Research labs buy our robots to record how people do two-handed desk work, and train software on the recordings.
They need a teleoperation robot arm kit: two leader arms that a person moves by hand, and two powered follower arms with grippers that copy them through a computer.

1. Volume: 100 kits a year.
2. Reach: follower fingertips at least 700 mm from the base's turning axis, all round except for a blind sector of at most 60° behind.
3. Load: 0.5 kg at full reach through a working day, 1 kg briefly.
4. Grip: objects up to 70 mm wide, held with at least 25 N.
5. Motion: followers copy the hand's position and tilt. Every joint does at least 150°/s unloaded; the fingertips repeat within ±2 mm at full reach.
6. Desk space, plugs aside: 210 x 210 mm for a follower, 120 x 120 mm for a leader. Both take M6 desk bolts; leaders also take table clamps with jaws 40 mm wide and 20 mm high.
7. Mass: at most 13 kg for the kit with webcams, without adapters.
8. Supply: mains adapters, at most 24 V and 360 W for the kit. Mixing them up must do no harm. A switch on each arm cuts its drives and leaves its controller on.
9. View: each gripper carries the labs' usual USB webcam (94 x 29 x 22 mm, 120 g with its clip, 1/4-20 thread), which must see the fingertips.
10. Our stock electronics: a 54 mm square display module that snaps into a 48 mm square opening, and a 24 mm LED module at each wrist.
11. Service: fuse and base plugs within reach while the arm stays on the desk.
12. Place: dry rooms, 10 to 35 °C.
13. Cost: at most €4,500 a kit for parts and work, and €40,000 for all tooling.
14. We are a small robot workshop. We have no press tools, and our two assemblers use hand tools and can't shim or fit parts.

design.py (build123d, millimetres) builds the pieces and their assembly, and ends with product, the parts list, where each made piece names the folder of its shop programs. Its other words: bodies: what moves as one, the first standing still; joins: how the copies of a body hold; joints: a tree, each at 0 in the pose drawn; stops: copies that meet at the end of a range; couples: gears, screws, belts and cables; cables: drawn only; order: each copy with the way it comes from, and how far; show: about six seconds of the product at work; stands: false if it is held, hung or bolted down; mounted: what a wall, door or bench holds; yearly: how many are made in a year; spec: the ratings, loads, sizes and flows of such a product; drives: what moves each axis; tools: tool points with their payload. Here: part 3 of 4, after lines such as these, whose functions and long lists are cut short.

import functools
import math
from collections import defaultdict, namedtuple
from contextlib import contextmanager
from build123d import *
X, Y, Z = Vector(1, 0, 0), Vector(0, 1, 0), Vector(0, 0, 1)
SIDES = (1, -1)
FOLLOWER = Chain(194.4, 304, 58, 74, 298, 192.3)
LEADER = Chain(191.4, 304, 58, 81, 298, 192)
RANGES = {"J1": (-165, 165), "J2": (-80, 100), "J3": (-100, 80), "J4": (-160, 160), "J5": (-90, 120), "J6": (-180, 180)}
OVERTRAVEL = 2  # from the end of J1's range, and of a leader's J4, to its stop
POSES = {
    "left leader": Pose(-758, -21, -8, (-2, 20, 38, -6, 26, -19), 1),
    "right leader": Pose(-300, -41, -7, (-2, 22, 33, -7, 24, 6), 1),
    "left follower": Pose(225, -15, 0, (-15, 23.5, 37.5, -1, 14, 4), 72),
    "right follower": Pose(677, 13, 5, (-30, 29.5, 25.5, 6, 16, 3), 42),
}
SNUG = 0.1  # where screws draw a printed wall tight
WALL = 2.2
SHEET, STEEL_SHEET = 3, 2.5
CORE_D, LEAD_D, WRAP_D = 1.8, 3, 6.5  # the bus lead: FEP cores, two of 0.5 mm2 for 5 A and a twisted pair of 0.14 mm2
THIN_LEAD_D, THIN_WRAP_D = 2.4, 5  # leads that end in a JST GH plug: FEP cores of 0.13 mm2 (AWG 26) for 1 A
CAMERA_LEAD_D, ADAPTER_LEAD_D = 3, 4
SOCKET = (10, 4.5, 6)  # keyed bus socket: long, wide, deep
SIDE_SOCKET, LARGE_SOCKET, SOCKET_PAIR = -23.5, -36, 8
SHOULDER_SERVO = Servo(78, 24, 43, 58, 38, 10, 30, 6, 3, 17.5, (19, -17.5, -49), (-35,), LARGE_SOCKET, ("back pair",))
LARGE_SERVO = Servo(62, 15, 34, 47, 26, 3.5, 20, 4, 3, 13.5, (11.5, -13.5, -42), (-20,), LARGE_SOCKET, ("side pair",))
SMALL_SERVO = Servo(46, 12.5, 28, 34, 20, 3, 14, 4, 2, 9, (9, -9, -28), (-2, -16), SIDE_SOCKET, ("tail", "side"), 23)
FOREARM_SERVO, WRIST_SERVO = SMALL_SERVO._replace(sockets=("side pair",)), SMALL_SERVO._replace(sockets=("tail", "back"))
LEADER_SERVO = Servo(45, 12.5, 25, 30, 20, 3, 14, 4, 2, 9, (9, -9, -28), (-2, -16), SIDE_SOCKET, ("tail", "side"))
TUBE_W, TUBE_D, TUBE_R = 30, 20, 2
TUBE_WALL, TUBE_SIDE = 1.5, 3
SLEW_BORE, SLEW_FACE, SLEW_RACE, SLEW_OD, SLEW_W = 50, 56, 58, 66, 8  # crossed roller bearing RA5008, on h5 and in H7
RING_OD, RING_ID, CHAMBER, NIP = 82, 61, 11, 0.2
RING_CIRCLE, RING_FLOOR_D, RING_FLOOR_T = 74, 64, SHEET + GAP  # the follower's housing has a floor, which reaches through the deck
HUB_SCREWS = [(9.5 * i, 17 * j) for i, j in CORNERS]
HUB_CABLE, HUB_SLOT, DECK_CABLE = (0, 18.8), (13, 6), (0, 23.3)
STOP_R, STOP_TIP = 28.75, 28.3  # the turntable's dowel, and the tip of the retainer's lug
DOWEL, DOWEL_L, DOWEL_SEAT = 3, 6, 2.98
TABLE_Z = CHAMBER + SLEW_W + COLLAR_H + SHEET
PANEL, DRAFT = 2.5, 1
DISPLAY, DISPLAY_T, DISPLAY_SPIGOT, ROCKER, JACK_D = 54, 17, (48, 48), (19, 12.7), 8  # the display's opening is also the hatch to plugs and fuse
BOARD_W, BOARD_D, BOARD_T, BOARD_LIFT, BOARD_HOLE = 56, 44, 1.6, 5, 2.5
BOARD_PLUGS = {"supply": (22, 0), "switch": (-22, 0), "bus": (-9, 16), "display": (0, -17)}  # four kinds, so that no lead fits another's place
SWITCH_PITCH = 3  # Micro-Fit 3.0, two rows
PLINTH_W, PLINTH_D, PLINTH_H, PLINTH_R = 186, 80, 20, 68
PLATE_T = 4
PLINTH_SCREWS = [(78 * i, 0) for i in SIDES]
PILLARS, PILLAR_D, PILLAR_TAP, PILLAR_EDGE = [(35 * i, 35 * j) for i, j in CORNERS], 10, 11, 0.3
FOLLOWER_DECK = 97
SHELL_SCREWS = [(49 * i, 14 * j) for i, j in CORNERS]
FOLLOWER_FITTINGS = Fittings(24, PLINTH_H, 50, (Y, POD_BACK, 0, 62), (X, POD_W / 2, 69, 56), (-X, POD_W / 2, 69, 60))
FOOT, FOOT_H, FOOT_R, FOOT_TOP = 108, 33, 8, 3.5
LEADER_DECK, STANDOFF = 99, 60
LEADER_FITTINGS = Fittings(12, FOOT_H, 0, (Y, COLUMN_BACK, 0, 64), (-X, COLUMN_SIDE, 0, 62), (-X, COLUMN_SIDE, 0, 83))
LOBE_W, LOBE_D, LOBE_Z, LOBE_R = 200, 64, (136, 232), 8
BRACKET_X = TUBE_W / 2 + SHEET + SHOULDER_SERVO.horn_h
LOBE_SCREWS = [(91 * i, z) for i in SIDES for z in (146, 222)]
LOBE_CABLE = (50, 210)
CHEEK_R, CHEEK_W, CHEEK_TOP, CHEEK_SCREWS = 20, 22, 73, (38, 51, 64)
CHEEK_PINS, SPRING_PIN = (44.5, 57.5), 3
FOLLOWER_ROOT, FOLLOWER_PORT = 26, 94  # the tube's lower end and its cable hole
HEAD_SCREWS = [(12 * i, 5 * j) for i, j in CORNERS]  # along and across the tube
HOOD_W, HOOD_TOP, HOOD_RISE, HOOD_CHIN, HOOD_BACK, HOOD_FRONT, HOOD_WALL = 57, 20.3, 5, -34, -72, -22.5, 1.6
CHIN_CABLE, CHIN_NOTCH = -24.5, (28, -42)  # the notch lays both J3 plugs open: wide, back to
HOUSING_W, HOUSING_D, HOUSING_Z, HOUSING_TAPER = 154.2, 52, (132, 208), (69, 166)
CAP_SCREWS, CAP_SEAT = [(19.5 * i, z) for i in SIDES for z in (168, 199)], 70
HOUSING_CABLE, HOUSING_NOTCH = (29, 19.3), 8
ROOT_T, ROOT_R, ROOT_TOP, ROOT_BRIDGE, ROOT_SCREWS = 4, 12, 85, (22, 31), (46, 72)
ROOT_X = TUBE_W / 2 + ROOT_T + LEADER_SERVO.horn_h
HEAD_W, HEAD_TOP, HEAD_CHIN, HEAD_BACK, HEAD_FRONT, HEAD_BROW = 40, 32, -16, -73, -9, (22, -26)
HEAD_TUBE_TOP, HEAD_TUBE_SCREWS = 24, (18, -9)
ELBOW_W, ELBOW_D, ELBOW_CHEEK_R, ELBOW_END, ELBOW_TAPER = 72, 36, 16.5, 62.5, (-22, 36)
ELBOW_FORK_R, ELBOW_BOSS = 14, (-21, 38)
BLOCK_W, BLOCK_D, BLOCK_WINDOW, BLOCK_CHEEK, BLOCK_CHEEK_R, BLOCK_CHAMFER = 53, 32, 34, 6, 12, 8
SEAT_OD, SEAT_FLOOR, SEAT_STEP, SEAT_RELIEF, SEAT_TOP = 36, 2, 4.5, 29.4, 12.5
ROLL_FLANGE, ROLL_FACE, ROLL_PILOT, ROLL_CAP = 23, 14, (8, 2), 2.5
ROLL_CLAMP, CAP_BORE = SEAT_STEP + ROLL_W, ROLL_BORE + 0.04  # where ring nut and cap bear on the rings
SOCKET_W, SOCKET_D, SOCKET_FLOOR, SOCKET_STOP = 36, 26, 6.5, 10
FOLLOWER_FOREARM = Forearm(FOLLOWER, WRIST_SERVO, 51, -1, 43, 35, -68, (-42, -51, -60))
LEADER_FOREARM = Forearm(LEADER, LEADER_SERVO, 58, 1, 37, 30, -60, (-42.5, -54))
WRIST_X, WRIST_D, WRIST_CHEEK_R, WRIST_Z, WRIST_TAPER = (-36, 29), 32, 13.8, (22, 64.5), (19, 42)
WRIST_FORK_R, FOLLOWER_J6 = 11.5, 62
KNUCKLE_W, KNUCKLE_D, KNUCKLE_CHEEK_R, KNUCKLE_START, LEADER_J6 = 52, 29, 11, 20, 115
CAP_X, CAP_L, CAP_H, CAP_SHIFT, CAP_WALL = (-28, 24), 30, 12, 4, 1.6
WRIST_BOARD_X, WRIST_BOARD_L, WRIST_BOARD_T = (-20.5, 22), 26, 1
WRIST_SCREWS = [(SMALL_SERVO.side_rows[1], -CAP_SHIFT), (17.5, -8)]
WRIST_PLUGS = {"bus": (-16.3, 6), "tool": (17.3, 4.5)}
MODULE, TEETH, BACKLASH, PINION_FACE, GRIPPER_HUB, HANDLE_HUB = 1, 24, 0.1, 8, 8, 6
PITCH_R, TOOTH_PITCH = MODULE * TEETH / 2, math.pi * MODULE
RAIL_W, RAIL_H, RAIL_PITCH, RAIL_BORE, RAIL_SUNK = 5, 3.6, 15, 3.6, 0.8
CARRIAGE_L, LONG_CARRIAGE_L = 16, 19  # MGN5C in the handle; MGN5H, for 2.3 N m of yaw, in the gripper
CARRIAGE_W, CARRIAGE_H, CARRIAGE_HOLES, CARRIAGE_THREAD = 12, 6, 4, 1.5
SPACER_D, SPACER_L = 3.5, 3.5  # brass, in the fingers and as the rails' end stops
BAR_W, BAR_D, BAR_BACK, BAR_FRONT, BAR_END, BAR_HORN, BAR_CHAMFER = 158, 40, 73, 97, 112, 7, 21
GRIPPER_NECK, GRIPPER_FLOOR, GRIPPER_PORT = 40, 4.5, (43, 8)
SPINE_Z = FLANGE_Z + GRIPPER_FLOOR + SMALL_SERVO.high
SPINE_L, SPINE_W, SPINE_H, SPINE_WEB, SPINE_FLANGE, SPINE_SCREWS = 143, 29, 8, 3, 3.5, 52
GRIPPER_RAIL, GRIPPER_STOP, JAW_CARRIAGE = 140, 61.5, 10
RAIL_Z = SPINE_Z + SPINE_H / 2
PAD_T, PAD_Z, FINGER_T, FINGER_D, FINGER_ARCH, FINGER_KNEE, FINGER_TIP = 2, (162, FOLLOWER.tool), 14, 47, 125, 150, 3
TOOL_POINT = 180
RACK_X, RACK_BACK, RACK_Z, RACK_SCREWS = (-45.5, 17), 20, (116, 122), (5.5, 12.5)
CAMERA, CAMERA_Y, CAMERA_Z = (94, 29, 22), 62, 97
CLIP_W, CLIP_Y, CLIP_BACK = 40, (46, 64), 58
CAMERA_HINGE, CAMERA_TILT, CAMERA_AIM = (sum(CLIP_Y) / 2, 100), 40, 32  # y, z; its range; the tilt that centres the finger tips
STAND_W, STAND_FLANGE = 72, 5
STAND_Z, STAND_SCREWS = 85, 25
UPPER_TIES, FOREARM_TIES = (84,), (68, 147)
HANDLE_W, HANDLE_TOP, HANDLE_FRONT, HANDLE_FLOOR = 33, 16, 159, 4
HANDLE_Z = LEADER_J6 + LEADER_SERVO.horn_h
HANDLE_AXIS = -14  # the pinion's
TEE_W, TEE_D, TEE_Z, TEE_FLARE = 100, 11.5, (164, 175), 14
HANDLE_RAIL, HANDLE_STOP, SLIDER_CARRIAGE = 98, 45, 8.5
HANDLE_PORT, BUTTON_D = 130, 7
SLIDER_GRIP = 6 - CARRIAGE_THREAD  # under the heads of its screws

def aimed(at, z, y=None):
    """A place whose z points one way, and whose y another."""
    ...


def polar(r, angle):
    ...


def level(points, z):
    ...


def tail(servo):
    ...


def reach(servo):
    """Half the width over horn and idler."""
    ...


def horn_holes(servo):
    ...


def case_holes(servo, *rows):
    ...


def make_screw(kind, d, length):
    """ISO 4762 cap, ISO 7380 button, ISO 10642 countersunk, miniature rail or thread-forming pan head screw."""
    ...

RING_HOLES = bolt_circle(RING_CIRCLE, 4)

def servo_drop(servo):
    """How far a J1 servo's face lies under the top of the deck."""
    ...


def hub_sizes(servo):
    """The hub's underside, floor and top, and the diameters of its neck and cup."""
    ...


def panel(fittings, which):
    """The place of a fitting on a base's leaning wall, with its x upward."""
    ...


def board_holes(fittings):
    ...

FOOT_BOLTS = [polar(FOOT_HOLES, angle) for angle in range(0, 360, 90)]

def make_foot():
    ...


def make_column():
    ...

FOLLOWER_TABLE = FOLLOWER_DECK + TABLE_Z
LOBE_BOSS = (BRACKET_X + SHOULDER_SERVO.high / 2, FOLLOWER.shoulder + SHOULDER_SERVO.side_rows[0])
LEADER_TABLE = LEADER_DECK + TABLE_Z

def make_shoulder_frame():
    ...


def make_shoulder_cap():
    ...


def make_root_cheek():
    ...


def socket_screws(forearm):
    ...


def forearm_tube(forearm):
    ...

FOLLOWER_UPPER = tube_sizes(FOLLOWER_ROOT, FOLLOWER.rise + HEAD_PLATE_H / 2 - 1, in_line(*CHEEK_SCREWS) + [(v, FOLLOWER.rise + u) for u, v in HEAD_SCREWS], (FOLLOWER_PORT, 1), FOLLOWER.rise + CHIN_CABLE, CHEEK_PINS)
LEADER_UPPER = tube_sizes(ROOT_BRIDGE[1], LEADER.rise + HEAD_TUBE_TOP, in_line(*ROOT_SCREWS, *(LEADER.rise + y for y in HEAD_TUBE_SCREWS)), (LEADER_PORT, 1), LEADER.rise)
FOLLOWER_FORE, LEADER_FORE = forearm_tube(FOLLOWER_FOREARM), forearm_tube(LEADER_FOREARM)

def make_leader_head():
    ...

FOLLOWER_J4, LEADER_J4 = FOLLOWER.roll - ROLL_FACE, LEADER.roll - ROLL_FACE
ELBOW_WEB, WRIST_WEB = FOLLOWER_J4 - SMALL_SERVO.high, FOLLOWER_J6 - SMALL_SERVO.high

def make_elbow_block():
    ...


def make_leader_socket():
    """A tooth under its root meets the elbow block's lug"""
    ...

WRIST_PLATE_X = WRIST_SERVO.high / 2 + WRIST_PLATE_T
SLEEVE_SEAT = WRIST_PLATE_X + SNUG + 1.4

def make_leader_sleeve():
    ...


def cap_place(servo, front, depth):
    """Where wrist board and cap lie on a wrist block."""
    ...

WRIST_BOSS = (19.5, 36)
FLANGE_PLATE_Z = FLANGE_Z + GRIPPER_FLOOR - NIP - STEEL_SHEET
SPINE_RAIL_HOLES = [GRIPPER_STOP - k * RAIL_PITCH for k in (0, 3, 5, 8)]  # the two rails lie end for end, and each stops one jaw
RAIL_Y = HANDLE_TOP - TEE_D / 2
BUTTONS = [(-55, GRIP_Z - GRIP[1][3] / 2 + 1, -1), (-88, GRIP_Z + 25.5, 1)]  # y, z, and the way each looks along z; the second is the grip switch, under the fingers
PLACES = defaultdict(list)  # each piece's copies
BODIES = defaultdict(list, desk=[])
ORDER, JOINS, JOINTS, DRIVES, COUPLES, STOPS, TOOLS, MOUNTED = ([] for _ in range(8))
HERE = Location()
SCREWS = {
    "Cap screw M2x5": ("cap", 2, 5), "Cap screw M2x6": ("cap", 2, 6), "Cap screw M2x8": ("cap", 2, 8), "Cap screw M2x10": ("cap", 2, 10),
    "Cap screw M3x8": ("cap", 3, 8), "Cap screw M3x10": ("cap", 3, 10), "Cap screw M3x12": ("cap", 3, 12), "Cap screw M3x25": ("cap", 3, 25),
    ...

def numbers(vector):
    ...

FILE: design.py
class Arm:

    def __init__(self, name, chain):
        self.name, self.chain, self.pose, self.steps = name, chain, POSES[name], ORDER
        j1, j2, j3, j4, j5, j6 = self.pose.angles
        self.slide = self.pose.opening / 2
        at = self.frames = {"base": Pos(self.pose.x, self.pose.y) * Rot(Z=self.pose.heading)}
        at["shoulder"] = at["base"] * Rot(Z=j1)
        at["upper arm"] = at["shoulder"] * Pos(Z=chain.shoulder) * Rot(X=j2)
        at["head"] = at["upper arm"] * Pos(0, -chain.offset, chain.rise) * Rot(X=90)
        at["elbow"] = at["head"] * Rot(X=j3)
        at["forearm"] = at["elbow"] * Pos(Z=chain.roll) * Rot(Z=j4)
        at["sleeve"] = at["forearm"] * Pos(Z=chain.forearm - chain.roll)
        at["wrist"] = at["sleeve"] * Rot(X=j5)
        at["tool"] = at["wrist"] * Rot(Z=j6)
        at["pinion"] = at["tool"] * Pos(Y=HANDLE_AXIS * (chain is LEADER)) * Rot(Z=-math.degrees(self.slide / PITCH_R))
        at["camera"] = at["tool"]
        at["right jaw"], at["left jaw"] = (at["tool"] * Pos(X=side * self.slide) for side in SIDES)

    def body(self, link):
        return "desk" if link == "base" else f"{self.name} {dict(head='upper arm', sleeve='forearm').get(link, link)}"

    def point(self, link, p):
        return numbers((self.frames[link] * Pos(*p)).position)

    def way(self, link, v):
        return numbers((self.frames[link] * Pos(*v)).position - self.frames[link].position)

    def copy(self, piece, link, place=HERE):
        PLACES[piece].append(self.frames[link] * place)
        BODIES[self.body(link)].append(name := f"{piece}-{len(PLACES[piece])}")
        return name

    def step(self, names, link, way, travel):
        self.steps.append({"put": names, **({"from": self.way(link, way), "travel": travel} if way else {})})

    def put(self, piece, link, way=None, travel=60, place=HERE):
        self.step([name := self.copy(piece, link, place)], link, way, travel)
        return name

    def screws(self, piece, link, points, up, travel=40):
        """Screws whose heads bear at these points; up is the way that their heads look."""
        self.step(names := [self.copy(piece, link, aimed(p, up)) for p in points], link, up, travel)
        return names

    def servo(self, pieces, link, at, out, tail_way, driven, horn_at, way=None, travel=60):
        """A servo's case on one link, and its horn on the link that it drives."""
        names = [self.copy(pieces[0], link, aimed(at, out, -tail_way)), self.copy(pieces[1], driven, aimed(horn_at, out, Z if abs(out.X) else Y))]
        self.step(names, link, way, travel)
        return names

    def bearing(self, kind, outer_link, inner_link, places):
        rings = [self.copy(f"{kind} {ring} ring", link, place) for ring, link, place in zip(("outer", "inner"), (outer_link, inner_link), places)]
        self.step(rings, outer_link, Z, 30)
        return rings

    @contextmanager
    def group(self, title, link, way, travel, first=None):
        """What is built on the bench first, and then put on as one; first is the move by which it would leave its place, if there is one before that way."""
        outer, self.steps = self.steps, []
        yield
        outer.append({"group": f"{self.name} {title}", "steps": self.steps})
        self.steps = outer
        if first:
            outer.append({"put": [f"@{self.name} {title}"], "path": [self.way(link, leg) for leg in (first, way * travel)]})
        else:
            self.step([f"@{self.name} {title}"], link, way, travel)

    def axis(self, number, parent, child, at, way, servo, rating, stop=None):
        """A joint and its drive. With a stop, a hand moves it on past the controller's range until those two copies meet."""
        ends = [end + side * OVERTRAVEL * bool(stop) - self.pose.angles[number - 1] for end, side in zip(RANGES[f"J{number}"], (-1, 1))]
        name = f"{self.name} J{number}"
        JOINTS.append({"name": name, "type": "hinge", "on": self.body(parent), "moves": self.body(child), "at": self.point(child, at), "axis": self.way(child, way), "range": ends})
        DRIVES.append({"joint": name, "by": servo[-2:], **rating})  # J2 has two servos: "by" names one, and the rating is of both
        STOPS.extend({"joint": name, "at": end, "between": stop} for end in ends if stop)


def rating(stall, speed, count=1, limit=None):
    """A bus servo gives a third of its stall torque for good; its peak is the stall torque, or the limit that is stored in its driver."""
    return {"rated": round(count * stall / 3, 1), "peak": round(count * (limit or stall), 1), "speed": speed}


LEADER_HORN, LEADER_TWIN = ("Leader servo", "Leader servo horn"), ("Leader servo", "Leader servo twin horn")
SMALL_HORN, FOREARM_HORN, WRIST_TWIN = ("Small servo", "Small servo horn"), ("Forearm servo", "Forearm servo horn"), ("Wrist servo", "Wrist servo twin horn")
LARGE_HORN, ELBOW_TWIN, SHOULDER_HORN = ("Large servo", "Large servo horn"), ("Elbow servo", "Elbow servo twin horn"), ("Shoulder servo", "Shoulder servo horn")
LEADER_RATING = rating(2.9, 270)
# Stretched out with 0.5 kg, a follower asks 12 N m of J2, 5.6 of J3 and 1.5 of J4 and J5; with 1 kg for a short time, 16, 8 and 2.4
FOLLOWER_RATINGS = (rating(8.3, 390), rating(19.6, 180, 2, 11.8), rating(19.6, 180, 1, 11.8), *[rating(6.4, 285, 1, 4.4)] * 2, rating(4.4, 420))


def across(x, points):
    return [(x, y, z) for y, z in points]


def fit_board(arm, fittings):
    seat = fittings.floor + BOARD_LIFT
    arm.put("Base board", "base", Z, place=Pos(0, fittings.board, seat))
    arm.screws("Tapping screw 2.2x6.5", "base", level(board_holes(fittings), seat + BOARD_T), Z)


def snap_in(arm, piece, place, wall):
    JOINS.append([arm.put(piece, "base", Plane(place).z_dir, 30, place), wall, "snap"])


def fit_panels(arm, fittings, wall):
    jack = panel(fittings, fittings.jack)
    socket = arm.put(f"Supply socket {fittings.volts} V", "base", Plane(jack).z_dir, 30, jack)
    arm.put("Socket nut", "base", -Plane(jack).z_dir, 12, jack * Pos(Z=-PANEL - 4))
    snap_in(arm, "Drive switch", panel(fittings, fittings.switch), wall)
    return socket


def close_base(arm, fittings, wall, socket):
    """The leads are plugged into the board through the display's opening, and then the display shuts it."""
    snap_in(arm, "Display module", panel(fittings, fittings.display), wall)
    jack = panel(fittings, fittings.jack)
    JOINS.append([arm.put(f"Supply plug {fittings.volts} V", "base", Plane(jack).z_dir, 30, jack), socket, "press"])  # plugged in, and held by the contact springs


def fit_slewing_unit(arm, deck, servo, pieces, hub, case_screw):
    """The J1 servo from below; hub and bearing from above. The bearing centres the hub before its screws go in."""
    top, under = Pos(Z=deck), (0, 0, deck - servo_drop(servo))
    drive = arm.servo(pieces, "base", under, Z, -Y, "shoulder", under, -Z, 90)
    arm.screws(case_screw, "base", level(case_holes(servo, 0, 1), deck), Z)
    with arm.group("slewing hub", "base", Z, 40):
        arm.put(hub, "shoulder", place=top)
        arm.bearing("Slewing bearing", "base", "shoulder", [top * Pos(Z=CHAMBER)] * 2)  # retainer and turntable clamp its rings
    arm.screws("Cap screw M3x10", "shoulder", level(horn_holes(servo), deck + hub_sizes(servo)[1]), Z)
    return drive


def fit_retainer(arm, deck, screw):
    seat = deck + CHAMBER + SLEW_W
    retainer = arm.put("Bearing retainer", "base", Z, place=Pos(Z=seat))
    arm.screws(screw, "base", level(RING_HOLES, seat + SHEET), Z)
    return retainer


def fit_roll_unit(arm, front):
    """Seat, hub, bearing, ring nut and cap on the J4 servo's front face; all slide together, and come apart again."""
    on_case, on_horn, step = Pos(Z=front), Pos(Z=-ROLL_FACE), Pos(Z=SEAT_STEP)
    arm.put("Roll seat", "elbow", Z, 30, on_case)
    arm.screws("Button screw M2x6", "elbow", level(case_holes(SMALL_SERVO, 0, 1), front + SEAT_FLOOR), Z, 30)
    with arm.group("roll hub", "elbow", Z, 30):
        arm.put("Roll hub", "forearm", place=on_horn)
        arm.bearing("Roll bearing", "elbow", "forearm", [on_case * step, on_horn * step])
    arm.put("Ring nut", "elbow", Z, 30, on_case * Pos(Z=ROLL_CLAMP))  # set with threadlocker
    arm.put("Roll cap", "forearm", Z, 30, on_horn)


def fit_bush(arm, link, at, out, wall, piece="Cable bush"):
    JOINS.append([arm.put(piece, link, out, 15, aimed(at, out)), wall, "snap"])


def fit_tube(arm, piece, link, sizes):
    tube, (z, side) = arm.put(piece, link, Z, 70), sizes["port"]
    fit_bush(arm, link, (side * TUBE_W / 2, 0, z), X * side, tube)
    return tube


def fit_turntable(arm, deck):
    with arm.group("turntable", "shoulder", Z, 30):
        table = arm.put("Turntable", "shoulder", place=Pos(Z=deck + CHAMBER + SLEW_W))
        JOINS.append([dowel := arm.put("Dowel", "shoulder", Z, 10, Pos(0, -STOP_R, deck + TABLE_Z - DOWEL_L)), table, "press"])
    return dowel


def tube_screws(arm, piece, link, x, heights):
    for side in SIDES:
        arm.screws(piece, link, [(side * x, 0, z) for z in heights], X * side, 15)


TUBE_SEAT = TUBE_W / 2 + SNUG + 2.5


def fit_forearm(arm, forearm, kind):
    socket = arm.put(f"{kind} socket", "forearm", Z, 30)
    arm.put("Socket plate", "forearm", Z, 60, Pos(Z=SOCKET_FLOOR))
    arm.screws("Cap screw M3x25", "forearm", level(horn_holes(forearm.servo), SOCKET_FLOOR + SHEET), Z, 80)
    tube = fit_tube(arm, f"{kind} forearm tube", "forearm", forearm_tube(forearm))
    tube_screws(arm, "Button screw M3x6", "forearm", TUBE_SEAT, socket_screws(forearm))
    return socket, tube


def fork_screws(arm, piece, link, servo, x):
    for side in SIDES:
        arm.screws(piece, link, across(side * x, horn_holes(servo)), X * side, 20)


def fit_wrist_cap(arm, servo, front, depth):
    place = cap_place(servo, front, depth)
    on_board = place * Pos(Z=WRIST_BOARD_T)
    with arm.group("wrist board", "wrist", Y, 30):
        board = arm.put("Wrist board", "wrist", place=place)
        arm.step(leds := [arm.copy(piece, "wrist", on_board) for piece in ("LED module", "LED matrix")], "wrist", Y, 20)
        socket = arm.put("Tool socket", "wrist", Y, 20, on_board * Pos(*WRIST_PLUGS["tool"]))
    JOINS.extend([[leds[0], board, "solder"], [socket, board, "solder"]])
    arm.put("Wrist cap", "wrist", Y, 30, place)
    for piece, (x, y) in zip(("Cap screw M2x10", "Tapping screw 2.2x9.5"), WRIST_SCREWS):
        arm.screws(piece, "wrist", [(place * Pos(x, y, 4)).position], Y, 30)


def fit_pinion(arm, piece, front, hub, screw):
    start = front + SMALL_SERVO.horn_h
    pinion = arm.put(piece, "pinion", Z, 80, Pos(Z=start))
    arm.screws(screw, "pinion", level(horn_holes(SMALL_SERVO), start + hub + PINION_FACE), Z, 80)
    return pinion


def fit_rail(arm, pieces, place, carriage_x, ends, sunk):
    """A rail with a carriage for each jaw; gives the carriages, right and left, and the end stops."""
    up, floor = Plane(place).z_dir, place * Pos(Z=RAIL_H - RAIL_SUNK)
    carriages = [arm.copy(pieces[1], f"{hand} jaw", Pos(X=side * carriage_x) * place) for hand, side in zip(("right", "left"), SIDES)]
    arm.step([arm.copy(pieces[0], "tool", place), *carriages], "tool", up, 20)
    arm.screws("Rail screw M2x6", "tool", [(floor * Pos(X=x)).position for x in sunk], up, 20)
    arm.step(stops := [arm.copy("Spacer", "tool", floor * Pos(X=x)) for x in ends], "tool", up, 20)
    arm.screws("Rail screw M2x10", "tool", [(floor * Pos(x, 0, SPACER_L)).position for x in ends], up, 20)
    return carriages, stops


def add_axes(arm, servos, ratings, stops):
    chain = [("base", "shoulder", Z), ("shoulder", "upper arm", X), ("head", "elbow", X), ("elbow", "forearm", Z), ("sleeve", "wrist", X), ("wrist", "tool", Z)]
    origins = {1: FOLLOWER_DECK, 6: FOLLOWER_J6 if arm.chain is FOLLOWER else LEADER_J6}
    for number, ((parent, child, way), servo, rated) in enumerate(zip(chain, servos, ratings), 1):
        arm.axis(number, parent, child, (0, 0, origins.get(number, 0)), way, servo, rated, stops.get(number))


def add_jaws(arm, title, servo, rated, front, pinion, racks, stops, shut, stroke):
    """The seventh axis: the pinion, and the two slides that follow it."""
    per_degree, travel = math.radians(PITCH_R), [-arm.slide, stroke - arm.slide]
    name = f"{arm.name} {title}"
    JOINTS.append({"name": name, "type": "hinge", "on": arm.body("tool"), "moves": arm.body("pinion"), "at": arm.point("pinion", (0, 0, front)), "axis": arm.way("tool", -Z), "range": [v / per_degree for v in travel]})
    DRIVES.append({"joint": name, "by": servo, **rated})
    for hand, side, rack, carriage, screw in zip(("right", "left"), SIDES, racks, *stops):
        jaw = f"{arm.name} {hand} jaw"
        JOINTS.append({"name": jaw, "type": "slide", "on": arm.body("tool"), "moves": jaw, "at": arm.point(f"{hand} jaw", (0, 0, front)), "axis": arm.way("tool", X * side), "range": travel})
        COUPLES.append({"follows": jaw, "drive": name, "ratio": per_degree, "between": [rack, pinion]})
        STOPS.extend([{"joint": jaw, "at": travel[0], "between": shut}, {"joint": jaw, "at": travel[1], "between": [carriage, screw]}])

def build_follower(name):
    arm, chain, fittings = Arm(name, FOLLOWER), FOLLOWER, FOLLOWER_FITTINGS

    # Base and J1
    MOUNTED.append(arm.put("Base plate", "base", Z))
    arm.put("Plinth", "base", Z)
    arm.step([arm.copy("Washer M3", "base", Pos(x, y, PLINTH_H)) for x, y in PLINTH_SCREWS], "base", Z, 20)
    arm.screws("Button screw M3x20", "base", level(PLINTH_SCREWS, PLINTH_H + 0.5), Z)
    fit_board(arm, fittings)
    with arm.group("base", "base", Z, 110):  # it lifts off the plinth again as one, with the arm on it
        arm.put("Deck", "base", place=Pos(Z=FOLLOWER_DECK - SHEET))
        housing = arm.put("Follower bearing housing", "base", Z, place=Pos(Z=FOLLOWER_DECK))
        fit_bush(arm, "base", (*DECK_CABLE, FOLLOWER_DECK), Z, housing, "Long cable bush")
        j1 = fit_slewing_unit(arm, FOLLOWER_DECK, LARGE_SERVO, LARGE_HORN, "Follower hub", "Button screw M3x8")
        fit_retainer(arm, FOLLOWER_DECK, "Countersunk screw M3x25")
        arm.step([arm.copy("Pillar", "base", Pos(x, y, PLATE_T)) for x, y in PILLARS], "base", -Z, 20)
        arm.screws("Cap screw M4x10", "base", level(PILLARS, FOLLOWER_DECK), Z)
        shell = arm.put("Base shell", "base", Z, 110)
        arm.screws("Tapping screw 2.9x13", "base", level(SHELL_SCREWS, FOLLOWER_DECK - SHEET), -Z, 90)
        socket = fit_panels(arm, fittings, shell)
    arm.screws("Countersunk screw M4x12", "base", level(PILLARS, 0), -Z)
    close_base(arm, fittings, shell, socket)

    # Shoulder and upper arm
    fit_turntable(arm, FOLLOWER_DECK)
    j2, plates = [], []
    for side, hand in zip(SIDES, ("right", "left")):
        with arm.group(f"{hand} shoulder drive", "shoulder", Z, 120):
            arm.put("Shoulder bracket", "shoulder", place=Rot(Z=90 - 90 * side))
            j2 += arm.servo(SHOULDER_HORN, "shoulder", (side * BRACKET_X, 0, chain.shoulder), -X * side, -Z, "upper arm", (side * BRACKET_X, 0, 0), X * side, 30)
            arm.screws("Cap screw M3x8", "shoulder", [(side * (BRACKET_X - SHEET), u, chain.shoulder + v) for u, v in case_holes(SHOULDER_SERVO, 0, 2)], -X * side, 30)
            plates.append(arm.put("Root plate", "upper arm", -X * side, 30, aimed((side * TUBE_W / 2, 0, 0), X * side, Z)))
            arm.screws("Button screw M3x8", "upper arm", across(side * TUBE_W / 2, horn_holes(SHOULDER_SERVO)), -X * side, 30)
    arm.screws("Cap screw M4x16", "shoulder", level(HUB_SCREWS, FOLLOWER_TABLE + SHEET), Z, 160)  # tightened once the tube has set the brackets' spacing
    upper = fit_tube(arm, "Follower upper tube", "upper arm", FOLLOWER_UPPER)
    tube_screws(arm, "Cap screw M3x8", "upper arm", TUBE_W / 2 + SHEET, CHEEK_SCREWS)
    for side, plate in zip(SIDES, plates):
        arm.step(pins := [arm.copy("Spring pin", "upper arm", aimed((side * (TUBE_W / 2 - TUBE_SIDE), 0, z), X * side, Y)) for z in CHEEK_PINS], "upper arm", X * side, 10)
        JOINS.extend([pin, seat, "press"] for pin in pins for seat in (upper, plate))  # to take them out, they are driven on into the tube
    arm.put("Shoulder back cover", "shoulder", Y)
    arm.screws("Cap screw M3x8", "shoulder", [(side * LOBE_BOSS[0], SHOULDER_SERVO.thick / 2 + SHEET, LOBE_BOSS[1]) for side in SIDES], Y)
    arm.put("Shoulder front cover", "shoulder", -Y)
    arm.screws("Tapping screw 2.9x9.5", "shoulder", [(x, 2.5, z) for x, z in LOBE_SCREWS], Y, 50)

    # Head and J3
    face, plate = (LARGE_SERVO.high / 2, 0, 0), LARGE_SERVO.high / 2 + SHEET
    arm.put("Head hood", "head", Y, 70)
    fit_bush(arm, "head", (0, CHIN_CABLE, TUBE_D / 2 - chain.offset), Z, upper, "Short cable bush")
    with arm.group("elbow drive", "head", Z, 60):
        j3 = arm.servo(ELBOW_TWIN, "head", face, X, -Z, "elbow", face)
        for side in SIDES:
            arm.put("Head plate", "head", X * side, 30, aimed((side * LARGE_SERVO.high / 2, 0, 0), X * side, Z))
            arm.screws("Countersunk screw M3x8", "head", across(side * plate, case_holes(LARGE_SERVO, 1, 2)), X * side, 20)
    for side in SIDES:
        arm.screws("Cap screw M3x12", "head", [(side * (plate - 3.3), u, v - chain.offset) for u, v in HEAD_SCREWS], X * side, 25)
        arm.screws("Button screw M3x8", "head", [(side * HOOD_W / 2, 0, -chain.offset)], X * side, 20)

    # Elbow block and J4
    with arm.group("elbow block", "elbow", Z, 50):
        arm.put("Elbow fork", "elbow")
        j4 = arm.servo(FOREARM_HORN, "elbow", (0, 0, FOLLOWER_J4), Z, X, "forearm", (0, 0, -ROLL_FACE), Z, 20)
        arm.screws("Cap screw M2x6", "elbow", level(case_holes(SMALL_SERVO, 0, 1), ELBOW_WEB - STEEL_SHEET), -Z, 20)
        fit_roll_unit(arm, FOLLOWER_J4)
    fork_screws(arm, "Countersunk screw M3x8", "elbow", LARGE_SERVO, reach(LARGE_SERVO) + STEEL_SHEET)
    arm.put("Elbow top cover", "elbow", Y, 40)
    arm.put("Elbow bottom cover", "elbow", -Y, 40)
    arm.screws("Cap screw M2x6", "elbow", [(-v, u, ELBOW_END) for u, v in case_holes(SMALL_SERVO, 2)], Z, 20)
    arm.screws("Tapping screw 2.9x9.5", "elbow", [(ELBOW_BOSS[0], -2.5, ELBOW_BOSS[1])], -Y, 30)

    # Forearm, wrist and J6
    _, fore = fit_forearm(arm, FOLLOWER_FOREARM, "Follower")
    face, (first, middle, last) = (WRIST_SERVO.high / 2, 0, 0), FOLLOWER_FOREARM.sleeve_screws
    with arm.group("sleeve", "sleeve", Z, 40):
        j5 = arm.servo(WRIST_TWIN, "sleeve", face, X, -Z, "wrist", face)
        for side in SIDES:
            arm.put("Wrist plate", "sleeve", X * side, 20, aimed((side * WRIST_SERVO.high / 2, 0, 0), X * side, Z))
            arm.screws("Rail screw M2x6", "sleeve", across(side * WRIST_PLATE_X, case_holes(WRIST_SERVO, 1, 2)), X * side, 15)
        arm.put("Follower sleeve", "sleeve", -Z, 60)
    tube_screws(arm, "Countersunk screw M3x8", "sleeve", WRIST_PLATE_X, (first, last))
    tube_screws(arm, "Button screw M3x8", "sleeve", SLEEVE_SEAT, (middle,))
    with arm.group("wrist block", "wrist", Z, 40):
        arm.put("Wrist fork", "wrist")
        j6 = arm.servo(SMALL_HORN, "wrist", (0, 0, FOLLOWER_J6), Z, -X, "tool", (0, 0, FOLLOWER_J6), Z, 20)
        arm.screws("Cap screw M2x8", "wrist", level(case_holes(SMALL_SERVO, 0, 1), WRIST_WEB - SHEET), -Z, 20)
    fork_screws(arm, "Countersunk screw M3x8", "wrist", SMALL_SERVO, reach(SMALL_SERVO) + SHEET)
    arm.put("Wrist top cover", "wrist", Y, 40)
    arm.put("Wrist bottom cover", "wrist", -Y, 40)
    arm.screws("Cap screw M2x6", "wrist", [(v, u, WRIST_Z[1]) for u, v in case_holes(SMALL_SERVO, 2)], Z, 20)
    arm.screws("Tapping screw 2.9x9.5", "wrist", [(WRIST_BOSS[0], -2.5, WRIST_BOSS[1])], -Y, 30)
    fit_wrist_cap(arm, SMALL_SERVO, FOLLOWER_J6, WRIST_D)

    # Gripper
    arm.put("Gripper body", "tool", Z, 30)
    arm.put("Flange plate", "tool", Z, 50, Pos(Z=FLANGE_PLATE_Z))
    arm.screws("Countersunk screw M3x8", "tool", level(horn_holes(SMALL_SERVO), FLANGE_PLATE_Z + STEEL_SHEET), Z, 60)
    with arm.group("gripper drive", "tool", Z, 60):
        arm.put("Gripper spine", "tool", place=Pos(Z=SPINE_Z))
        j7 = arm.servo(SMALL_HORN, "tool", (0, 0, SPINE_Z), Z, X, "pinion", (0, 0, SPINE_Z), -Z, 20)
        arm.screws("Cap screw M2x8", "tool", [(-v, u, SPINE_Z + SPINE_WEB) for u, v in case_holes(SMALL_SERVO, 0, 2)], Z, 20)
        rails = [fit_rail(arm, ("Gripper rail", "Long rail carriage"), aimed((0, side * SPINE_W / 2, RAIL_Z), Y * side, -Z), JAW_CARRIAGE, SPINE_RAIL_HOLES[:1], SPINE_RAIL_HOLES[1:]) for side in SIDES]
    stops = [carriages[k] for k, (carriages, _) in enumerate(rails)], [ends[0] for _, ends in rails]
    arm.screws("Tapping screw 2.9x13", "tool", [(side * SPINE_SCREWS, 0, SPINE_Z + SPINE_WEB) for side in SIDES], Z)
    jaws, racks, pads = [("right jaw", 1, HERE), ("left jaw", -1, Rot(Z=180))], [], []
    for link, side, turn in jaws:
        seats = {k: [Vector(side * JAW_CARRIAGE, k * (SPINE_W / 2 + CARRIAGE_H), RAIL_Z + j * CARRIAGE_HOLES) for j in SIDES] for k in SIDES}
        with arm.group(f"{link} finger", link, Z, 40, first=-X * side * LONG_CARRIAGE_L):  # down between the carriages, and sideways on to its own
            finger = arm.put("Finger", link, place=turn)
            pads.append(arm.put("Grip pad", link, -X * side, 10, turn * aimed((0, 0, PAD_Z[0]), X, Z)))
            for k, points in seats.items():
                arm.step(spacers := [arm.copy("Spacer", link, aimed(p, Y * k)) for p in points], link, Y * k, 10)
                JOINS.extend([spacer, finger, "press"] for spacer in spacers)
        JOINS.append([pads[-1], finger, "glue"])
        for k, points in seats.items():
            arm.screws("Cap screw M2x5", link, [p + Y * k * SPACER_L for p in points], Y * k, 15)
    for link, side, turn in jaws:
        racks.append(arm.put("Rack", link, X * side, 70, turn * Pos(Z=RACK_Z[0])))
        arm.screws("Cap screw M2x6", link, [(side * x, side * (FINGER_D / 2 - 1.5), sum(RACK_Z) / 2) for x in RACK_SCREWS], Y * side, 15)
    pinion = fit_pinion(arm, "Gripper pinion", SPINE_Z, GRIPPER_HUB, "Button screw M3x20")
    with arm.group("camera", "tool", Y, 30):
        arm.put("Camera stand", "tool")
        arm.step(camera := [arm.copy("Webcam clip", "tool"), arm.copy("Webcam", "camera")], "tool", Y, 20)
        arm.screws("Tripod screw", "tool", [(0, CLIP_Y[0] - 4, STAND_Z)], -Y)
    JOINTS.append({"name": f"{name} camera", "type": "hinge", "on": arm.body("tool"), "moves": arm.body("camera"), "at": arm.point("tool", (0, *CAMERA_HINGE)), "axis": arm.way("tool", X),
                   "range": [0, CAMERA_TILT], "holds_by": camera})
    arm.screws("Tapping screw 2.2x9.5", "tool", [(side * STAND_SCREWS, BAR_D / 2 + STAND_FLANGE, STAND_Z) for side in SIDES], Y, 70)
    for link, tube, heights in (("upper arm", upper, UPPER_TIES), ("forearm", fore, FOREARM_TIES)):
        arm.steps.append({"put": (ties := [arm.copy("Cable tie", link, Pos(Z=z)) for z in heights]), "in_place": "tied"})
        JOINS.extend([tie, tube, "tie"] for tie in ties)

    add_axes(arm, (j1, j2, j3, j4, j5, j6), FOLLOWER_RATINGS, {})
    add_jaws(arm, "gripper", j7, GRIPPER_RATING, SPINE_Z, pinion, racks, stops, pads, GRIPPER_STOP - SPACER_D / 2 - JAW_CARRIAGE - LONG_CARRIAGE_L / 2)
    TOOLS.append({"on": pads[0], "at": arm.point("right jaw", (0, 0, TOOL_POINT)), "payload_kg": 0.5})
    return arm


def build_leader(name):
    arm, chain, fittings, servo = Arm(name, LEADER), LEADER, LEADER_FITTINGS, LEADER_SERVO

    # Base and J1
    MOUNTED.append(foot := arm.put("Foot", "base", Z))
    arm.step(limiters := [arm.copy("Bolt sleeve", "base", Pos(x, y)) for x, y in FOOT_BOLTS], "base", -Z, 10)
    JOINS.extend([limiter, foot, "press"] for limiter in limiters)
    arm.step([arm.copy("Standoff", "base", Pos(x, y, LEADER_DECK - SHEET - STANDOFF)) for x, y in RING_HOLES], "base", Z, 20)
    arm.screws("Cap screw M3x12", "base", level(RING_HOLES, FOOT_H - FOOT_TOP), -Z, 50)
    fit_board(arm, fittings)
    with arm.group("column", "base", Z, 80):
        column = arm.put("Column", "base")
        arm.put("Bearing housing", "base", Z, place=Pos(Z=LEADER_DECK))
        j1 = fit_slewing_unit(arm, LEADER_DECK, servo, LEADER_HORN, "Leader hub", "Cap screw M2x8")
        socket = fit_panels(arm, fittings, column)
    retainer = fit_retainer(arm, LEADER_DECK, "Countersunk screw M3x30")
    close_base(arm, fittings, column, socket)

    # Shoulder and upper arm
    dowel = fit_turntable(arm, LEADER_DECK)
    j2 = []
    arm.put("Shoulder frame", "shoulder", Z, 30)
    arm.step([arm.copy("Spring washer M4", "shoulder", Pos(x, y, LEADER_TABLE + SHEET)) for x, y in HUB_SCREWS], "shoulder", Z, 100)
    arm.screws("Cap screw M4x16", "shoulder", level(HUB_SCREWS, LEADER_TABLE + SHEET + 1), Z, 100)
    for side, hand in zip(SIDES, ("right", "left")):
        with arm.group(f"{hand} shoulder drive", "shoulder", Z, 70):
            j2 += arm.servo(LEADER_HORN, "shoulder", (side * ROOT_X, 0, chain.shoulder), -X * side, -Z, "upper arm", (side * ROOT_X, 0, 0))
            arm.put("Root cheek", "upper arm", -X * side, 20, Rot(Z=90 - 90 * side))
            arm.screws("Cap screw M3x8", "upper arm", across(side * TUBE_W / 2, horn_holes(servo)), -X * side, 30)
        arm.screws("Cap screw M2x8", "shoulder", [(side * (ROOT_X + servo.high + SHEET), u, chain.shoulder + v) for u, v in case_holes(servo, 0, 2)], X * side, 30)
        arm.put("Shoulder cap", "shoulder", X * side, 60, Rot(Z=90 - 90 * side))
        arm.screws("Tapping screw 2.9x9.5", "shoulder", across(side * (CAP_SEAT + 2.5), CAP_SCREWS), X * side, 20)
    upper = fit_tube(arm, "Leader upper tube", "upper arm", LEADER_UPPER)
    tube_screws(arm, "Button screw M3x8", "upper arm", TUBE_W / 2 + ROOT_T, ROOT_SCREWS)

    # Head and J3
    face = (servo.high / 2, 0, 0)
    arm.put("Leader head", "head", Y, 50)
    fit_bush(arm, "head", (0, 0, TUBE_D / 2 - chain.offset), Z, upper, "Short cable bush")
    j3 = arm.servo(LEADER_TWIN, "head", face, X, -Z, "elbow", face, Z, 40)
    for side in SIDES:
        arm.screws("Cap screw M2x6", "head", across(side * (servo.high / 2 + SNUG + 2), case_holes(servo, 2)), X * side, 15)
        arm.screws("Button screw M3x6", "head", [(side * TUBE_SEAT, y, -chain.offset) for y in HEAD_TUBE_SCREWS], X * side, 15)

    # Elbow block and J4
    with arm.group("elbow block", "elbow", Z, 40):
        elbow = arm.put("Elbow block", "elbow")
        j4 = arm.servo(LEADER_HORN, "elbow", (0, 0, LEADER_J4), Z, -Y, "forearm", (0, 0, -ROLL_FACE), Z, 60)
        arm.screws("Cap screw M2x8", "elbow", level(case_holes(servo, 0, 1), BLOCK_WINDOW), -Z, 20)
        fit_roll_unit(arm, LEADER_J4)
    fork_screws(arm, "Cap screw M3x10", "elbow", servo, reach(servo) + 5.5)

    # Forearm, wrist and J6
    root, _ = fit_forearm(arm, LEADER_FOREARM, "Leader")
    with arm.group("sleeve", "sleeve", Z, 40):
        arm.put("Leader sleeve", "sleeve")
        face = (-servo.high / 2, 0, 0)
        j5 = arm.servo(LEADER_TWIN, "sleeve", face, -X, -Z, "wrist", face, Z)
        for side in SIDES:
            arm.screws("Cap screw M2x6", "sleeve", across(side * (servo.high / 2 + SNUG + 2), case_holes(servo, 2)), X * side, 15)
    tube_screws(arm, "Button screw M3x6", "sleeve", TUBE_SEAT, LEADER_FOREARM.sleeve_screws)
    with arm.group("wrist block", "wrist", Z, 40):
        arm.put("Wrist block", "wrist")
        j6 = arm.servo(LEADER_HORN, "wrist", (0, 0, LEADER_J6), Z, -X, "tool", (0, 0, LEADER_J6), Z, 40)
        arm.screws("Cap screw M2x6", "wrist", [(x, -KNUCKLE_D / 2, LEADER_J6 - servo.high / 2) for x in servo.side_rows], -Y, 15)
    fork_screws(arm, "Cap screw M3x10", "wrist", servo, reach(servo) + 5.5)
    fit_wrist_cap(arm, servo, LEADER_J6, KNUCKLE_D)

    # Handle
    with arm.group("handle", "tool", Z, 20):
        handle = arm.put("Handle", "tool")
        arm.step(inserts := [arm.copy("Insert M2", "tool", Pos(side * x, RAIL_Y, TEE_Z[1])) for side in SIDES for x in (HANDLE_STOP, HANDLE_STOP - RAIL_PITCH)], "tool", Z, 15)
        buttons = [arm.put("Button", "tool", Z * out, 20, aimed((0, y, z), Z * out)) for y, z, out in BUTTONS]
    JOINS.extend([*([insert, handle, "press"] for insert in inserts), *([button, handle, "snap"] for button in buttons)])  # the inserts are set with heat
    arm.screws("Button screw M3x8", "tool", level(horn_holes(servo), HANDLE_Z + HANDLE_FLOOR), Z, 70)
    j7 = arm.servo(("Finger servo", "Finger servo horn"), "tool", (0, HANDLE_AXIS, HANDLE_FRONT), Z, -Y, "pinion", (0, 0, HANDLE_FRONT), Z)
    for side in SIDES:
        arm.screws("Cap screw M2x6", "tool", [(side * (servo.thick / 2 + SNUG + 2), HANDLE_AXIS + y, HANDLE_FRONT - servo.high / 2) for y in servo.side_rows], X * side, 15)
    arm.put("Rack guide", "tool", Z, 30)
    arm.screws("Cap screw M2x8", "tool", [(x, HANDLE_AXIS + y, HANDLE_FRONT + SHEET) for x, y in case_holes(servo, 2)], Z)
    pinion = fit_pinion(arm, "Handle pinion", HANDLE_FRONT, HANDLE_HUB, "Button screw M3x18")
    stops = fit_rail(arm, ("Handle rail", "Rail carriage"), Pos(0, RAIL_Y, TEE_Z[1]), SLIDER_CARRIAGE, *([side * x for side in SIDES] for x in (HANDLE_STOP, HANDLE_STOP - RAIL_PITCH)))
    arm.step(sliders := [arm.copy("Right finger slider", "right jaw"), arm.copy("Left finger slider", "left jaw")], "tool", Z, 30)
    for link, side in zip(("right jaw", "left jaw"), SIDES):
        arm.screws("Cap screw M2x6", link, [(side * SLIDER_CARRIAGE, RAIL_Y + k * CARRIAGE_HOLES, TEE_Z[1] + CARRIAGE_H + SLIDER_GRIP) for k in SIDES], Z, 20)

    add_axes(arm, (j1, j2, j3, j4, j5, j6), (LEADER_RATING, rating(2.9, 270, 2), *[LEADER_RATING] * 4), {1: [dowel, retainer], 4: [root, elbow]})
    add_jaws(arm, "fingers", j7, rating(0.9, 800), HANDLE_FRONT, pinion, sliders, stops, sliders, HANDLE_STOP - SPACER_D / 2 - SLIDER_CARRIAGE - CARRIAGE_L / 2)
    TOOLS.append({"on": handle, "at": arm.point("tool", (0, RAIL_Y, TEE_Z[0])), "payload_kg": 0})
    return arm


GRIPPER_RATING = {"rated": 0.7, "peak": 1, "speed": 420}  # the limit stored in the servo's driver: 42 N at each jaw, and at the very tips 1.5 N m on each carriage
ARMS = [(build_leader if "leader" in name else build_follower)(name) for name in POSES]


# ---------------------------------------------------------------- cables

CABLES = []


def on(link, *points):
    """Stations of a cable on one link: (x, y, z), or (x, y, z, direction)."""
    return [(link, *p) for p in points]


# How each arm's free loops hang. Each is long enough for its joints' whole range
LOOPS = {
    "left leader": dict(
        shoulder=on("shoulder", (33, 42, 226), (32, 44, 250)) + on("upper arm", (28, 22, 84)),
        elbow=on("head", (-30, -24, -24), (-60, -8, -18)) + on("elbow", (-44, -14, 0), (-22, -24, 20), (-25, -26, 42)),
        roll=on("elbow", (14, -62, 50), (20, -42, 80)) + on("forearm", (27, -7, 27), (29, 0, 55)),
        wrist=on("sleeve", (2, 38, -14)) + on("wrist", (-10, 44, 6)),
        tool=on("wrist", (-53, -2, 115), (-38, 30, 135)) + on("tool", (-10, 40, 132)),
        buttons=on("wrist", (31, 35, 107), (49, 30, 135), (47, 28, 159), (31, 28, 169), (8, 29, 153))),
    "right leader": dict(
        shoulder=on("shoulder", (48, 32, 217), (60, 34, 236)) + on("upper arm", (43, 14, 72)),
        elbow=on("head", (-28, -24, -27), (-53, 8, -26)) + on("elbow", (-44, 4, -8), (-26, -22, 12), (-25, -26, 42)),
        roll=on("elbow", (26, -41, 44), (39, -32, 69)) + on("forearm", (20, -24, 38), (-15, -18, 57), (-23, 0, 78), (-14, 16, 86), (8, 17, 86), (25, 10, 77)),
        wrist=on("sleeve", (16, 26, -18)) + on("wrist", (30, 22, 2), (0, 26, 8)),
        tool=on("wrist", (-52, 0, 103), (-50, 30, 114), (-33, 52, 124)) + on("tool", (-9, 48, 127)),
        buttons=on("wrist", (29, 52, 94), (12, 65, 106), (0, 48, 123))),
    "left follower": dict(
        shoulder=on("shoulder", (22, 62, 218), (-20, 62, 240), (-10, 36, 264)) + on("upper arm", (18, 22, 88)),
        roll=on("elbow", (-36, -24, 42), (-48, -22, 78)) + on("forearm", (-45, -12, 51), (-32, -5, 69)),
        wrist=on("sleeve", (-40, -1, -23)) + on("wrist", (-45, -11, -3), (-45, -9, 27)),
        camera=on("tool", (-30, 66, 82), (-79, 38, 76), (-62, 26, 64), (-14, 36, 66)) + on("wrist", (34, 30, 52), (42, 10, 20)) + on("sleeve", (32, 4, -26)),
        camera_elbow=on("forearm", (26, 1, 28)) + on("elbow", (57, -12, 62), (57, -20, 18), (42, -28, -18))),
    "right follower": dict(
        shoulder=on("shoulder", (42, 56, 228), (56, 52, 264)) + on("upper arm", (43, 16, 89)),
        roll=on("elbow", (-36, -24, 44), (-60, -14, 76)) + on("forearm", (-63, -5, 46), (-37, -5, 73)),
        wrist=on("sleeve", (-41, -1, -23)) + on("wrist", (-50, -5, 0), (-50, -2, 24)),
        camera=on("tool", (-2, 69, 80), (12, 68, 58), (24, 48, 52)) + on("wrist", (34, 30, 52), (42, 4, 32), (34, -35, 26), (26, -46, 2)) + on("sleeve", (31, -8, -28)),
        camera_elbow=on("forearm", (31, 1, 28)) + on("elbow", (55, -6, 63), (63, -16, 22), (44, -22, -16))),
}


def cable(arm, stations, d=LEAD_D):
    points, through = [Vector(arm.point(link, p[:3])) for link, *p in stations], []
    for k, (link, *p) in enumerate(stations):
        chords = [(b - a).normalized() for a, b in zip(points[max(k - 1, 0):k + 1], points[max(k, 1):k + 2])]
        way = arm.way(link, p[3]) if p[3:] else numbers(sum(chords, Vector()).normalized())
        through.append([arm.body(link), numbers(points[k]), way])
    CABLES.append({"d": d, "finish": "black rubber", "through": through})
    return through


def wrapped(arm, before, loop, after, d=WRAP_D, lead=LEAD_D):
    """A lead whose free loop, or what might chafe, runs in spiral wrap."""
    through = cable(arm, before + loop + after, lead)
    CABLES.append({"d": d, "finish": "black plastic", "through": through[len(before):len(before) + len(loop)]})


def wire_base(arm, fittings, deck, mains, supply, j1_in, j1_out):
    """Supply, switch, display and computer, and the bus up to the turntable"""
    board, behind = fittings.floor + BOARD_LIFT + BOARD_T, fittings.display[1] + 90
    plug = {name: (x, y + fittings.board, board + 1) for name, (x, y) in BOARD_PLUGS.items()}
    display, jack, switch = (panel(fittings, which) for which in fittings[-3:])
    out, tip = Plane(jack).z_dir, (jack * Pos(Z=19)).position
    cable(arm, on("base", (*tip, out), *mains, (mains[-1][0] / 2, behind, ADAPTER_LEAD_D / 2, Y)), ADAPTER_LEAD_D)
    x, y, z = plug["supply"]
    cable(arm, on("base", (*(jack * Pos(Z=-13)).position, -out), *supply, (x, y, board + 12, -Z), (x, y, z, -Z)))
    x, y, z = plug["switch"]
    for k in SIDES:
        end = (switch * Pos(k * 3.5, 0, -17)).position
        cable(arm, on("base", (*end, -Plane(switch).z_dir), (end.X + 8 + k, 0.85 * end.Y + 2 * k, end.Z - 6), (x, y + k * SWITCH_PITCH / 2, board + 12, -Z), (x, y + k * SWITCH_PITCH / 2, z, -Z)), CORE_D)
    (x, y, z), socket = plug["display"], display.position
    cable(arm, on("base", (x, y, z, Z), (x, y, board + 6, Z), (x + 5, y + 9, board + 13.5), (6, y + 24, board + 15), (1, socket.Y - 14, socket.Z - 4), (0, socket.Y - 1, socket.Z, Y)))
    port = socket.Y + DISPLAY_T / 2
    cable(arm, on("base", (6 - DISPLAY / 2, port, socket.Z, -X), (-DISPLAY / 2 - 2, port, socket.Z, -X), (-DISPLAY / 2 - 10, port + 16, socket.Z - 8), (-16, behind - 30, 14), (0, behind, CAMERA_LEAD_D / 2, Y)), CAMERA_LEAD_D)
    x, y, z = plug["bus"]
    cable(arm, on("base", (x, y, z, Z), (x, y, board + 12, Z), *j1_in))
    coil = [(*polar(DECK_CABLE[1] - k * 0.6, 90 + 90 * k), deck + 4, Vector(*polar(1, 180 + 90 * k))) for k in range(1, 8)]  # two turns round the hub wind in and out with J1
    return (on("base", *j1_out, (*DECK_CABLE, deck - 2, Z), *coil[:4]) + on("shoulder", *coil[4:]),
            on("shoulder", (8, 17.5, deck + 4.5), (*HUB_CABLE, deck + CHAMBER, Z), (*HUB_CABLE, deck + TABLE_Z, Z)))  # wrapped where it rises through the hub


def tube_port(link, tube):
    """The end of a loop at a tube's cable hole, and the way on inside."""
    z, side = tube["port"]
    return on(link, (side * (TUBE_W / 2 + 1.5), 0, z, -X * side)), on(link, (side * (TUBE_W / 2 - 5), 0, z, -X * side), (0, 0, z + 14, Z))


def on_cap(servo, front, depth, *points):
    place = cap_place(servo, front, depth)
    return on("wrist", *((*(place * Pos(*p[:3])).position, *((place * Pos(*v)).position - place.position for v in p[3:])) for p in points))


def wire_follower(arm):
    loops, deep = LOOPS[arm.name], SOCKET[2] - 1

    # J1, both J2 servos and the upper arm
    x, (low, high) = deep - LARGE_SERVO.thick / 2, (FOLLOWER_DECK - RING_FLOOR_T - LARGE_SERVO.high / 2 + k * SOCKET_PAIR for k in (-1, 1))
    start = wire_base(arm, FOLLOWER_FITTINGS, FOLLOWER_DECK, mains=[(86, 66, 54), (108, 72, 28), (104, 104, 5)], supply=[(10, 62, 55), (15, 52, 50)],
                      j1_in=[(-6, 50, 47), (-14, 30, 52), (-23, 12, 56), (-25, -26, low), (x - deep - 1, LARGE_SOCKET, low, X), (x, LARGE_SOCKET, low, X)],
                      j1_out=[(x, LARGE_SOCKET, high, -X), (x - deep - 1, LARGE_SOCKET, high, -X), (-25, -27, high, Y), (-22, 14, high), (-6, 23, high + 5)])
    x, z, wall = BRACKET_X + SHOULDER_SERVO.high, FOLLOWER.shoulder + LARGE_SOCKET, LOBE_D / 2 - WALL - 3

    def leave(i, j):
        """Out of a J2 socket, and round the servo's corner."""
        return [(i * (x - deep), j * SOCKET_PAIR, z, X * i), (i * (x + 1), j * SOCKET_PAIR, z, X * i), (i * (x + 8), j * 16, z, Y * j), (i * (x - 2), j * wall, z, -X * i)]

    def enter(i, j):
        return [(*p[:3], -p[3]) for p in reversed(leave(i, j))]

    wrapped(arm, *start, on("shoulder", (-8, 24, 140), (-BRACKET_X, wall + 1, 149, -X), (-60, wall, 149), *enter(-1, 1)), THIN_WRAP_D)
    cable(arm, on("shoulder", *leave(-1, -1), *((k * BRACKET_X, -wall - 1, z, X) for k in (-1, 1)), *enter(1, -1)))
    hole, (end, inside) = (LOBE_CABLE[0], LOBE_D / 2 - WALL, LOBE_CABLE[1], Y), tube_port("upper arm", FOLLOWER_UPPER)
    case = -LARGE_SERVO.thick / 2
    wrapped(arm, on("shoulder", *leave(1, 1), (66, 25, 180), (55, 24, 203), hole), on("shoulder", (hole[0], LOBE_D / 2 + 1, *hole[2:])) + loops["shoulder"] + end,
            inside + on("upper arm", (0, 2, FOLLOWER_UPPER["front"] - 10, Z))
            + on("head", (0, CHIN_CABLE, TUBE_D / 2 - FOLLOWER.offset, Z), (-SOCKET_PAIR, case - 1, LARGE_SOCKET, Y), (-SOCKET_PAIR, case + deep, LARGE_SOCKET, Y)))

    # J3 to J4, and on through the forearm to J5
    under, (near, far) = -SMALL_SERVO.thick / 2, (FOLLOWER_J4 - SMALL_SERVO.high / 2 + k * SOCKET_PAIR for k in (-1, 1))
    wrapped(arm, on("head", (SOCKET_PAIR, case + deep, LARGE_SOCKET, -Y)),
            on("head", (SOCKET_PAIR, HOOD_CHIN - 1, LARGE_SOCKET, -Y), (2, -70, -36), (-6, -92, -22)) + on("elbow", (2, -58, 48), (18, -38, 39), (-SIDE_SOCKET, -ELBOW_D / 2 - 3, near, Y)),
            on("elbow", (-SIDE_SOCKET, under + deep, near, Y)))
    end, inside = tube_port("forearm", FOLLOWER_FORE)
    wrapped(arm, on("elbow", (-SIDE_SOCKET, under + deep, far, -Y), (-SIDE_SOCKET, -ELBOW_D / 2, far, -Y)), on("elbow", (14, -28, far, -X)) + loops["roll"] + end,
            inside + on("sleeve", (0, 0, deep - tail(SMALL_SERVO), Z)))

    # J5 to J6, wrist board and gripper
    z, on_wrist = FOLLOWER_J6 - SMALL_SERVO.high / 2, functools.partial(on_cap, SMALL_SERVO, FOLLOWER_J6, WRIST_D)
    wrapped(arm, on("sleeve", (deep - WRIST_SERVO.high / 2, 0, SIDE_SOCKET, -X)), on("sleeve", (-FOLLOWER_FOREARM.sleeve_w / 2 - 3.5, 0, SIDE_SOCKET, -X)) + loops["wrist"] + on("wrist", (WRIST_X[0] - 1, 0, z, X)),
            on("wrist", (deep - tail(SMALL_SERVO), 0, z, X)))
    wire_wrist_board(arm, on_wrist, (SIDE_SOCKET, -CAP_SHIFT, -7, Z), (SIDE_SOCKET, -CAP_SHIFT, 1, Z), (-22, 0.5, 7.5))
    wrapped(arm, on_wrist((*WRIST_PLUGS["tool"], CAP_H - 1, Z)), on_wrist((*WRIST_PLUGS["tool"], CAP_H + 2, Z)) + on("wrist", (28, 35, 41), (37, 18, 44), (36, -14, 42), (36, -36, 52), (40, -20, 62)) + on("tool", (*GRIPPER_PORT, BAR_BACK - 2, Z)),
            on("tool", (GRIPPER_PORT[0], 5, BAR_BACK + 9), (tail(SMALL_SERVO) + 1, 0, SPINE_Z - SMALL_SERVO.high / 2, -X), (tail(SMALL_SERVO) - deep, 0, SPINE_Z - SMALL_SERVO.high / 2, -X)), THIN_WRAP_D, THIN_LEAD_D)

    # The webcam's own lead, tied along the outside and down to the desk
    tied = TUBE_W / 2 + CAMERA_LEAD_D / 2 + 0.3
    cable(arm, on("camera", (0, CLIP_Y[1] + 6, CAMERA_Z + 1, -Z)) + loops["camera"] + on("sleeve", (25, 0, FOLLOWER_FOREARM.sleeve_start + 2))
          + on("forearm", *((tied, 0, z, -Z) for z in reversed(FOREARM_TIES))) + loops["camera_elbow"]
          + on("upper arm", (24, 0, 240), (tied + 0.5, 7, 170), (tied + 1, 8, FOLLOWER_PORT + 2), *((tied, 0.5, z, -Z) for z in UPPER_TIES), (tied + 3, 9, CHEEK_TOP + 2), (16, 24, 64))
          + on("shoulder", (6, 62, 200)) + on("base", (10, 118, 120), (14, 132, 30), (14, 170, CAMERA_LEAD_D / 2, Y)), CAMERA_LEAD_D)


def wire_wrist_board(arm, on_wrist, *start):
    """The thin lead to the wrist board: it arches under the cap's blister, and down into its plug"""
    x, y = WRIST_PLUGS["bus"]
    cable(arm, on_wrist(*start, (x - 3, y - 1.5, CAP_H, Vector(1, 1, 0.5)), (x, y, WRIST_BOARD_T + 7.5, -Z), (x, y, WRIST_BOARD_T + 1, -Z)), THIN_LEAD_D)

def wire_leader(arm):
    loops, deep, servo = LOOPS[arm.name], SOCKET[2] - 1, LEADER_SERVO
    side, back = servo.thick / 2, tail(servo)

    # J1, both J2 servos and the upper arm
    z = LEADER_DECK - SHEET - servo.high / 2
    start = wire_base(arm, LEADER_FITTINGS, LEADER_DECK, mains=[(-74, 18, 52), (-62, 72, 10)], supply=[(-16, -7, 61), (8, -5, 61)],
                      j1_in=[(-15, 8, 63), (-18, -10, 70), (-20, -20, z - 3), (-side - 1, SIDE_SOCKET, z, X), (deep - side, SIDE_SOCKET, z, X)],
                      j1_out=[(0, deep - back, z, -Y), (0, -back - 0.5, z, -Y), (7, -39.5, z, X), (18, -28, z, Y), (18, 12, z + 1), (6, 23, z + 4)])
    x, low, high = ROOT_X + servo.high / 2, LEADER.shoulder - back, LEADER.shoulder + SIDE_SOCKET
    wrapped(arm, *start, on("shoulder", (-8, 15, 139), (-28, 4, 144), (-x, 0, low - 4, Z), (-x, 0, low + deep, Z)), THIN_WRAP_D)
    cable(arm, on("shoulder", (-x, deep - side, high, -Y), (-x, -side - 2, high, -Y), (-34, -21, high - 9), (-22, -17, 147), (0, -10, 143), (28, -2, 144), (x, 0, low - 4, Z), (x, 0, low + deep, Z)))
    end, inside = tube_port("upper arm", LEADER_UPPER)
    wrapped(arm, on("shoulder", (x, side - deep, high, Y), (x, side + 2, high, Y), (34, 21, high + 9), (*HOUSING_CABLE, 198, Z)), on("shoulder", (*HOUSING_CABLE, HOUSING_Z[1] + 1, Z)) + loops["shoulder"] + end,
            inside + on("upper arm", (0, 2, LEADER.rise - 10, Z)) + on("head", (0, 0, TUBE_D / 2 - LEADER.offset, Z), (0, 0, deep - back, Z)))

    # J3 to J4, and on through the forearm to J5
    z = LEADER_J4 - servo.high / 2
    wrapped(arm, on("head", (0, deep - side, SIDE_SOCKET, -Y)), on("head", (0, HEAD_CHIN - 1, SIDE_SOCKET, -Y), (-10, -26, -24)) + loops["elbow"] + on("elbow", (-side - 4, SIDE_SOCKET, z, X)),
            on("elbow", (deep - side, SIDE_SOCKET, z, X)))
    end, inside = tube_port("forearm", LEADER_FORE)
    wrapped(arm, on("elbow", (0, deep - back, z, -Y)), on("elbow", (0, -back - 4, z, -Y), (5, -51, z - 3)) + loops["roll"] + end, inside + on("sleeve", (0, 0, deep - back, Z)))

    # J5 to J6, handle servo and buttons; under the cap, the wrist board's thin lead branches off the bus lead at a welded, sleeved splice
    on_wrist, splice = functools.partial(on_cap, servo, LEADER_J6, KNUCKLE_D), (SIDE_SOCKET, 1, 5.5)
    wrapped(arm, on("sleeve", (0, side - deep, SIDE_SOCKET, Y), (0, side, SIDE_SOCKET, Y)), on("sleeve", (1, side + 10, SIDE_SOCKET, Y)) + loops["wrist"] + on_wrist((-22, CAP_L / 2 + 1, 5.5, -Y)),
            on_wrist((*splice, -Y), (SIDE_SOCKET, -CAP_SHIFT, 0, -Z), (SIDE_SOCKET, -CAP_SHIFT, -7, -Z)), THIN_WRAP_D)
    wire_wrist_board(arm, on_wrist, (*splice, Vector(1, 1, 3)))
    z, middle, channel = LEADER_J6 - servo.high / 2, HANDLE_FRONT - servo.high / 2, HANDLE_FRONT - servo.high - 3
    (button, behind, _), (grip, ahead, _) = BUTTONS

    def through_handle(x):
        return on("tool", (x, HANDLE_TOP - SHEET, HANDLE_PORT, -Y), (2 * x, -2, channel, -Y), (2.5 * x, HANDLE_AXIS - back, channel, -Y))

    wrapped(arm, on("wrist", (deep - back, 0, z, -X)), on("wrist", (-back - 3, 0, z, -X)) + loops["tool"] + on("tool", (-3, HANDLE_TOP + 2, HANDLE_PORT, -Y)),
            through_handle(-2.5) + on("tool", (-6.5, -54, middle - 8, Z), (0, HANDLE_AXIS - back - 1, middle, Y), (0, HANDLE_AXIS - back + deep, middle, Y)))
    wrapped(arm, on_wrist((*WRIST_PLUGS["tool"], CAP_H - 1, Z)), on_wrist((*WRIST_PLUGS["tool"], CAP_H + 2, Z)) + loops["buttons"] + on("tool", (3, HANDLE_TOP + 2, HANDLE_PORT, -Y)),
            through_handle(2.5) + on("tool", (7, -52, behind + 15), (0, button, behind + 11, -Z)), lead=THIN_LEAD_D)
    for x in (-1.5, 1.5):
        cable(arm, on("tool", (x, button, behind + 11, Z), (x, button - 7, behind + 19, -Y), (x, grip, ahead - 11, Z)), CORE_D)


for each in ARMS:
    (wire_leader if each.chain is LEADER else wire_follower)(each)


def copies(piece, solid=None):
    solid = solid or make_screw(*SCREWS[piece])
    return [solid.moved(place) for place in PLACES[piece]]


if __name__ == "__main__":
    assembly = Compound(children=[
        *copies("Foot", make_foot()),  # Foot
        *copies("Column", make_column()),  # Column
        *copies("Shoulder frame", make_shoulder_frame()),  # Shoulder frame
        *copies("Shoulder cap", make_shoulder_cap()),  # Shoulder cap
        *copies("Root cheek", make_root_cheek()),  # Root cheek
        *copies("Leader head", make_leader_head()),  # Leader head
        *copies("Elbow block", make_elbow_block()),  # Elbow block
        *copies("Leader socket", make_leader_socket()),  # Leader socket
        *copies("Leader sleeve", make_leader_sleeve()),  # Leader sleeve
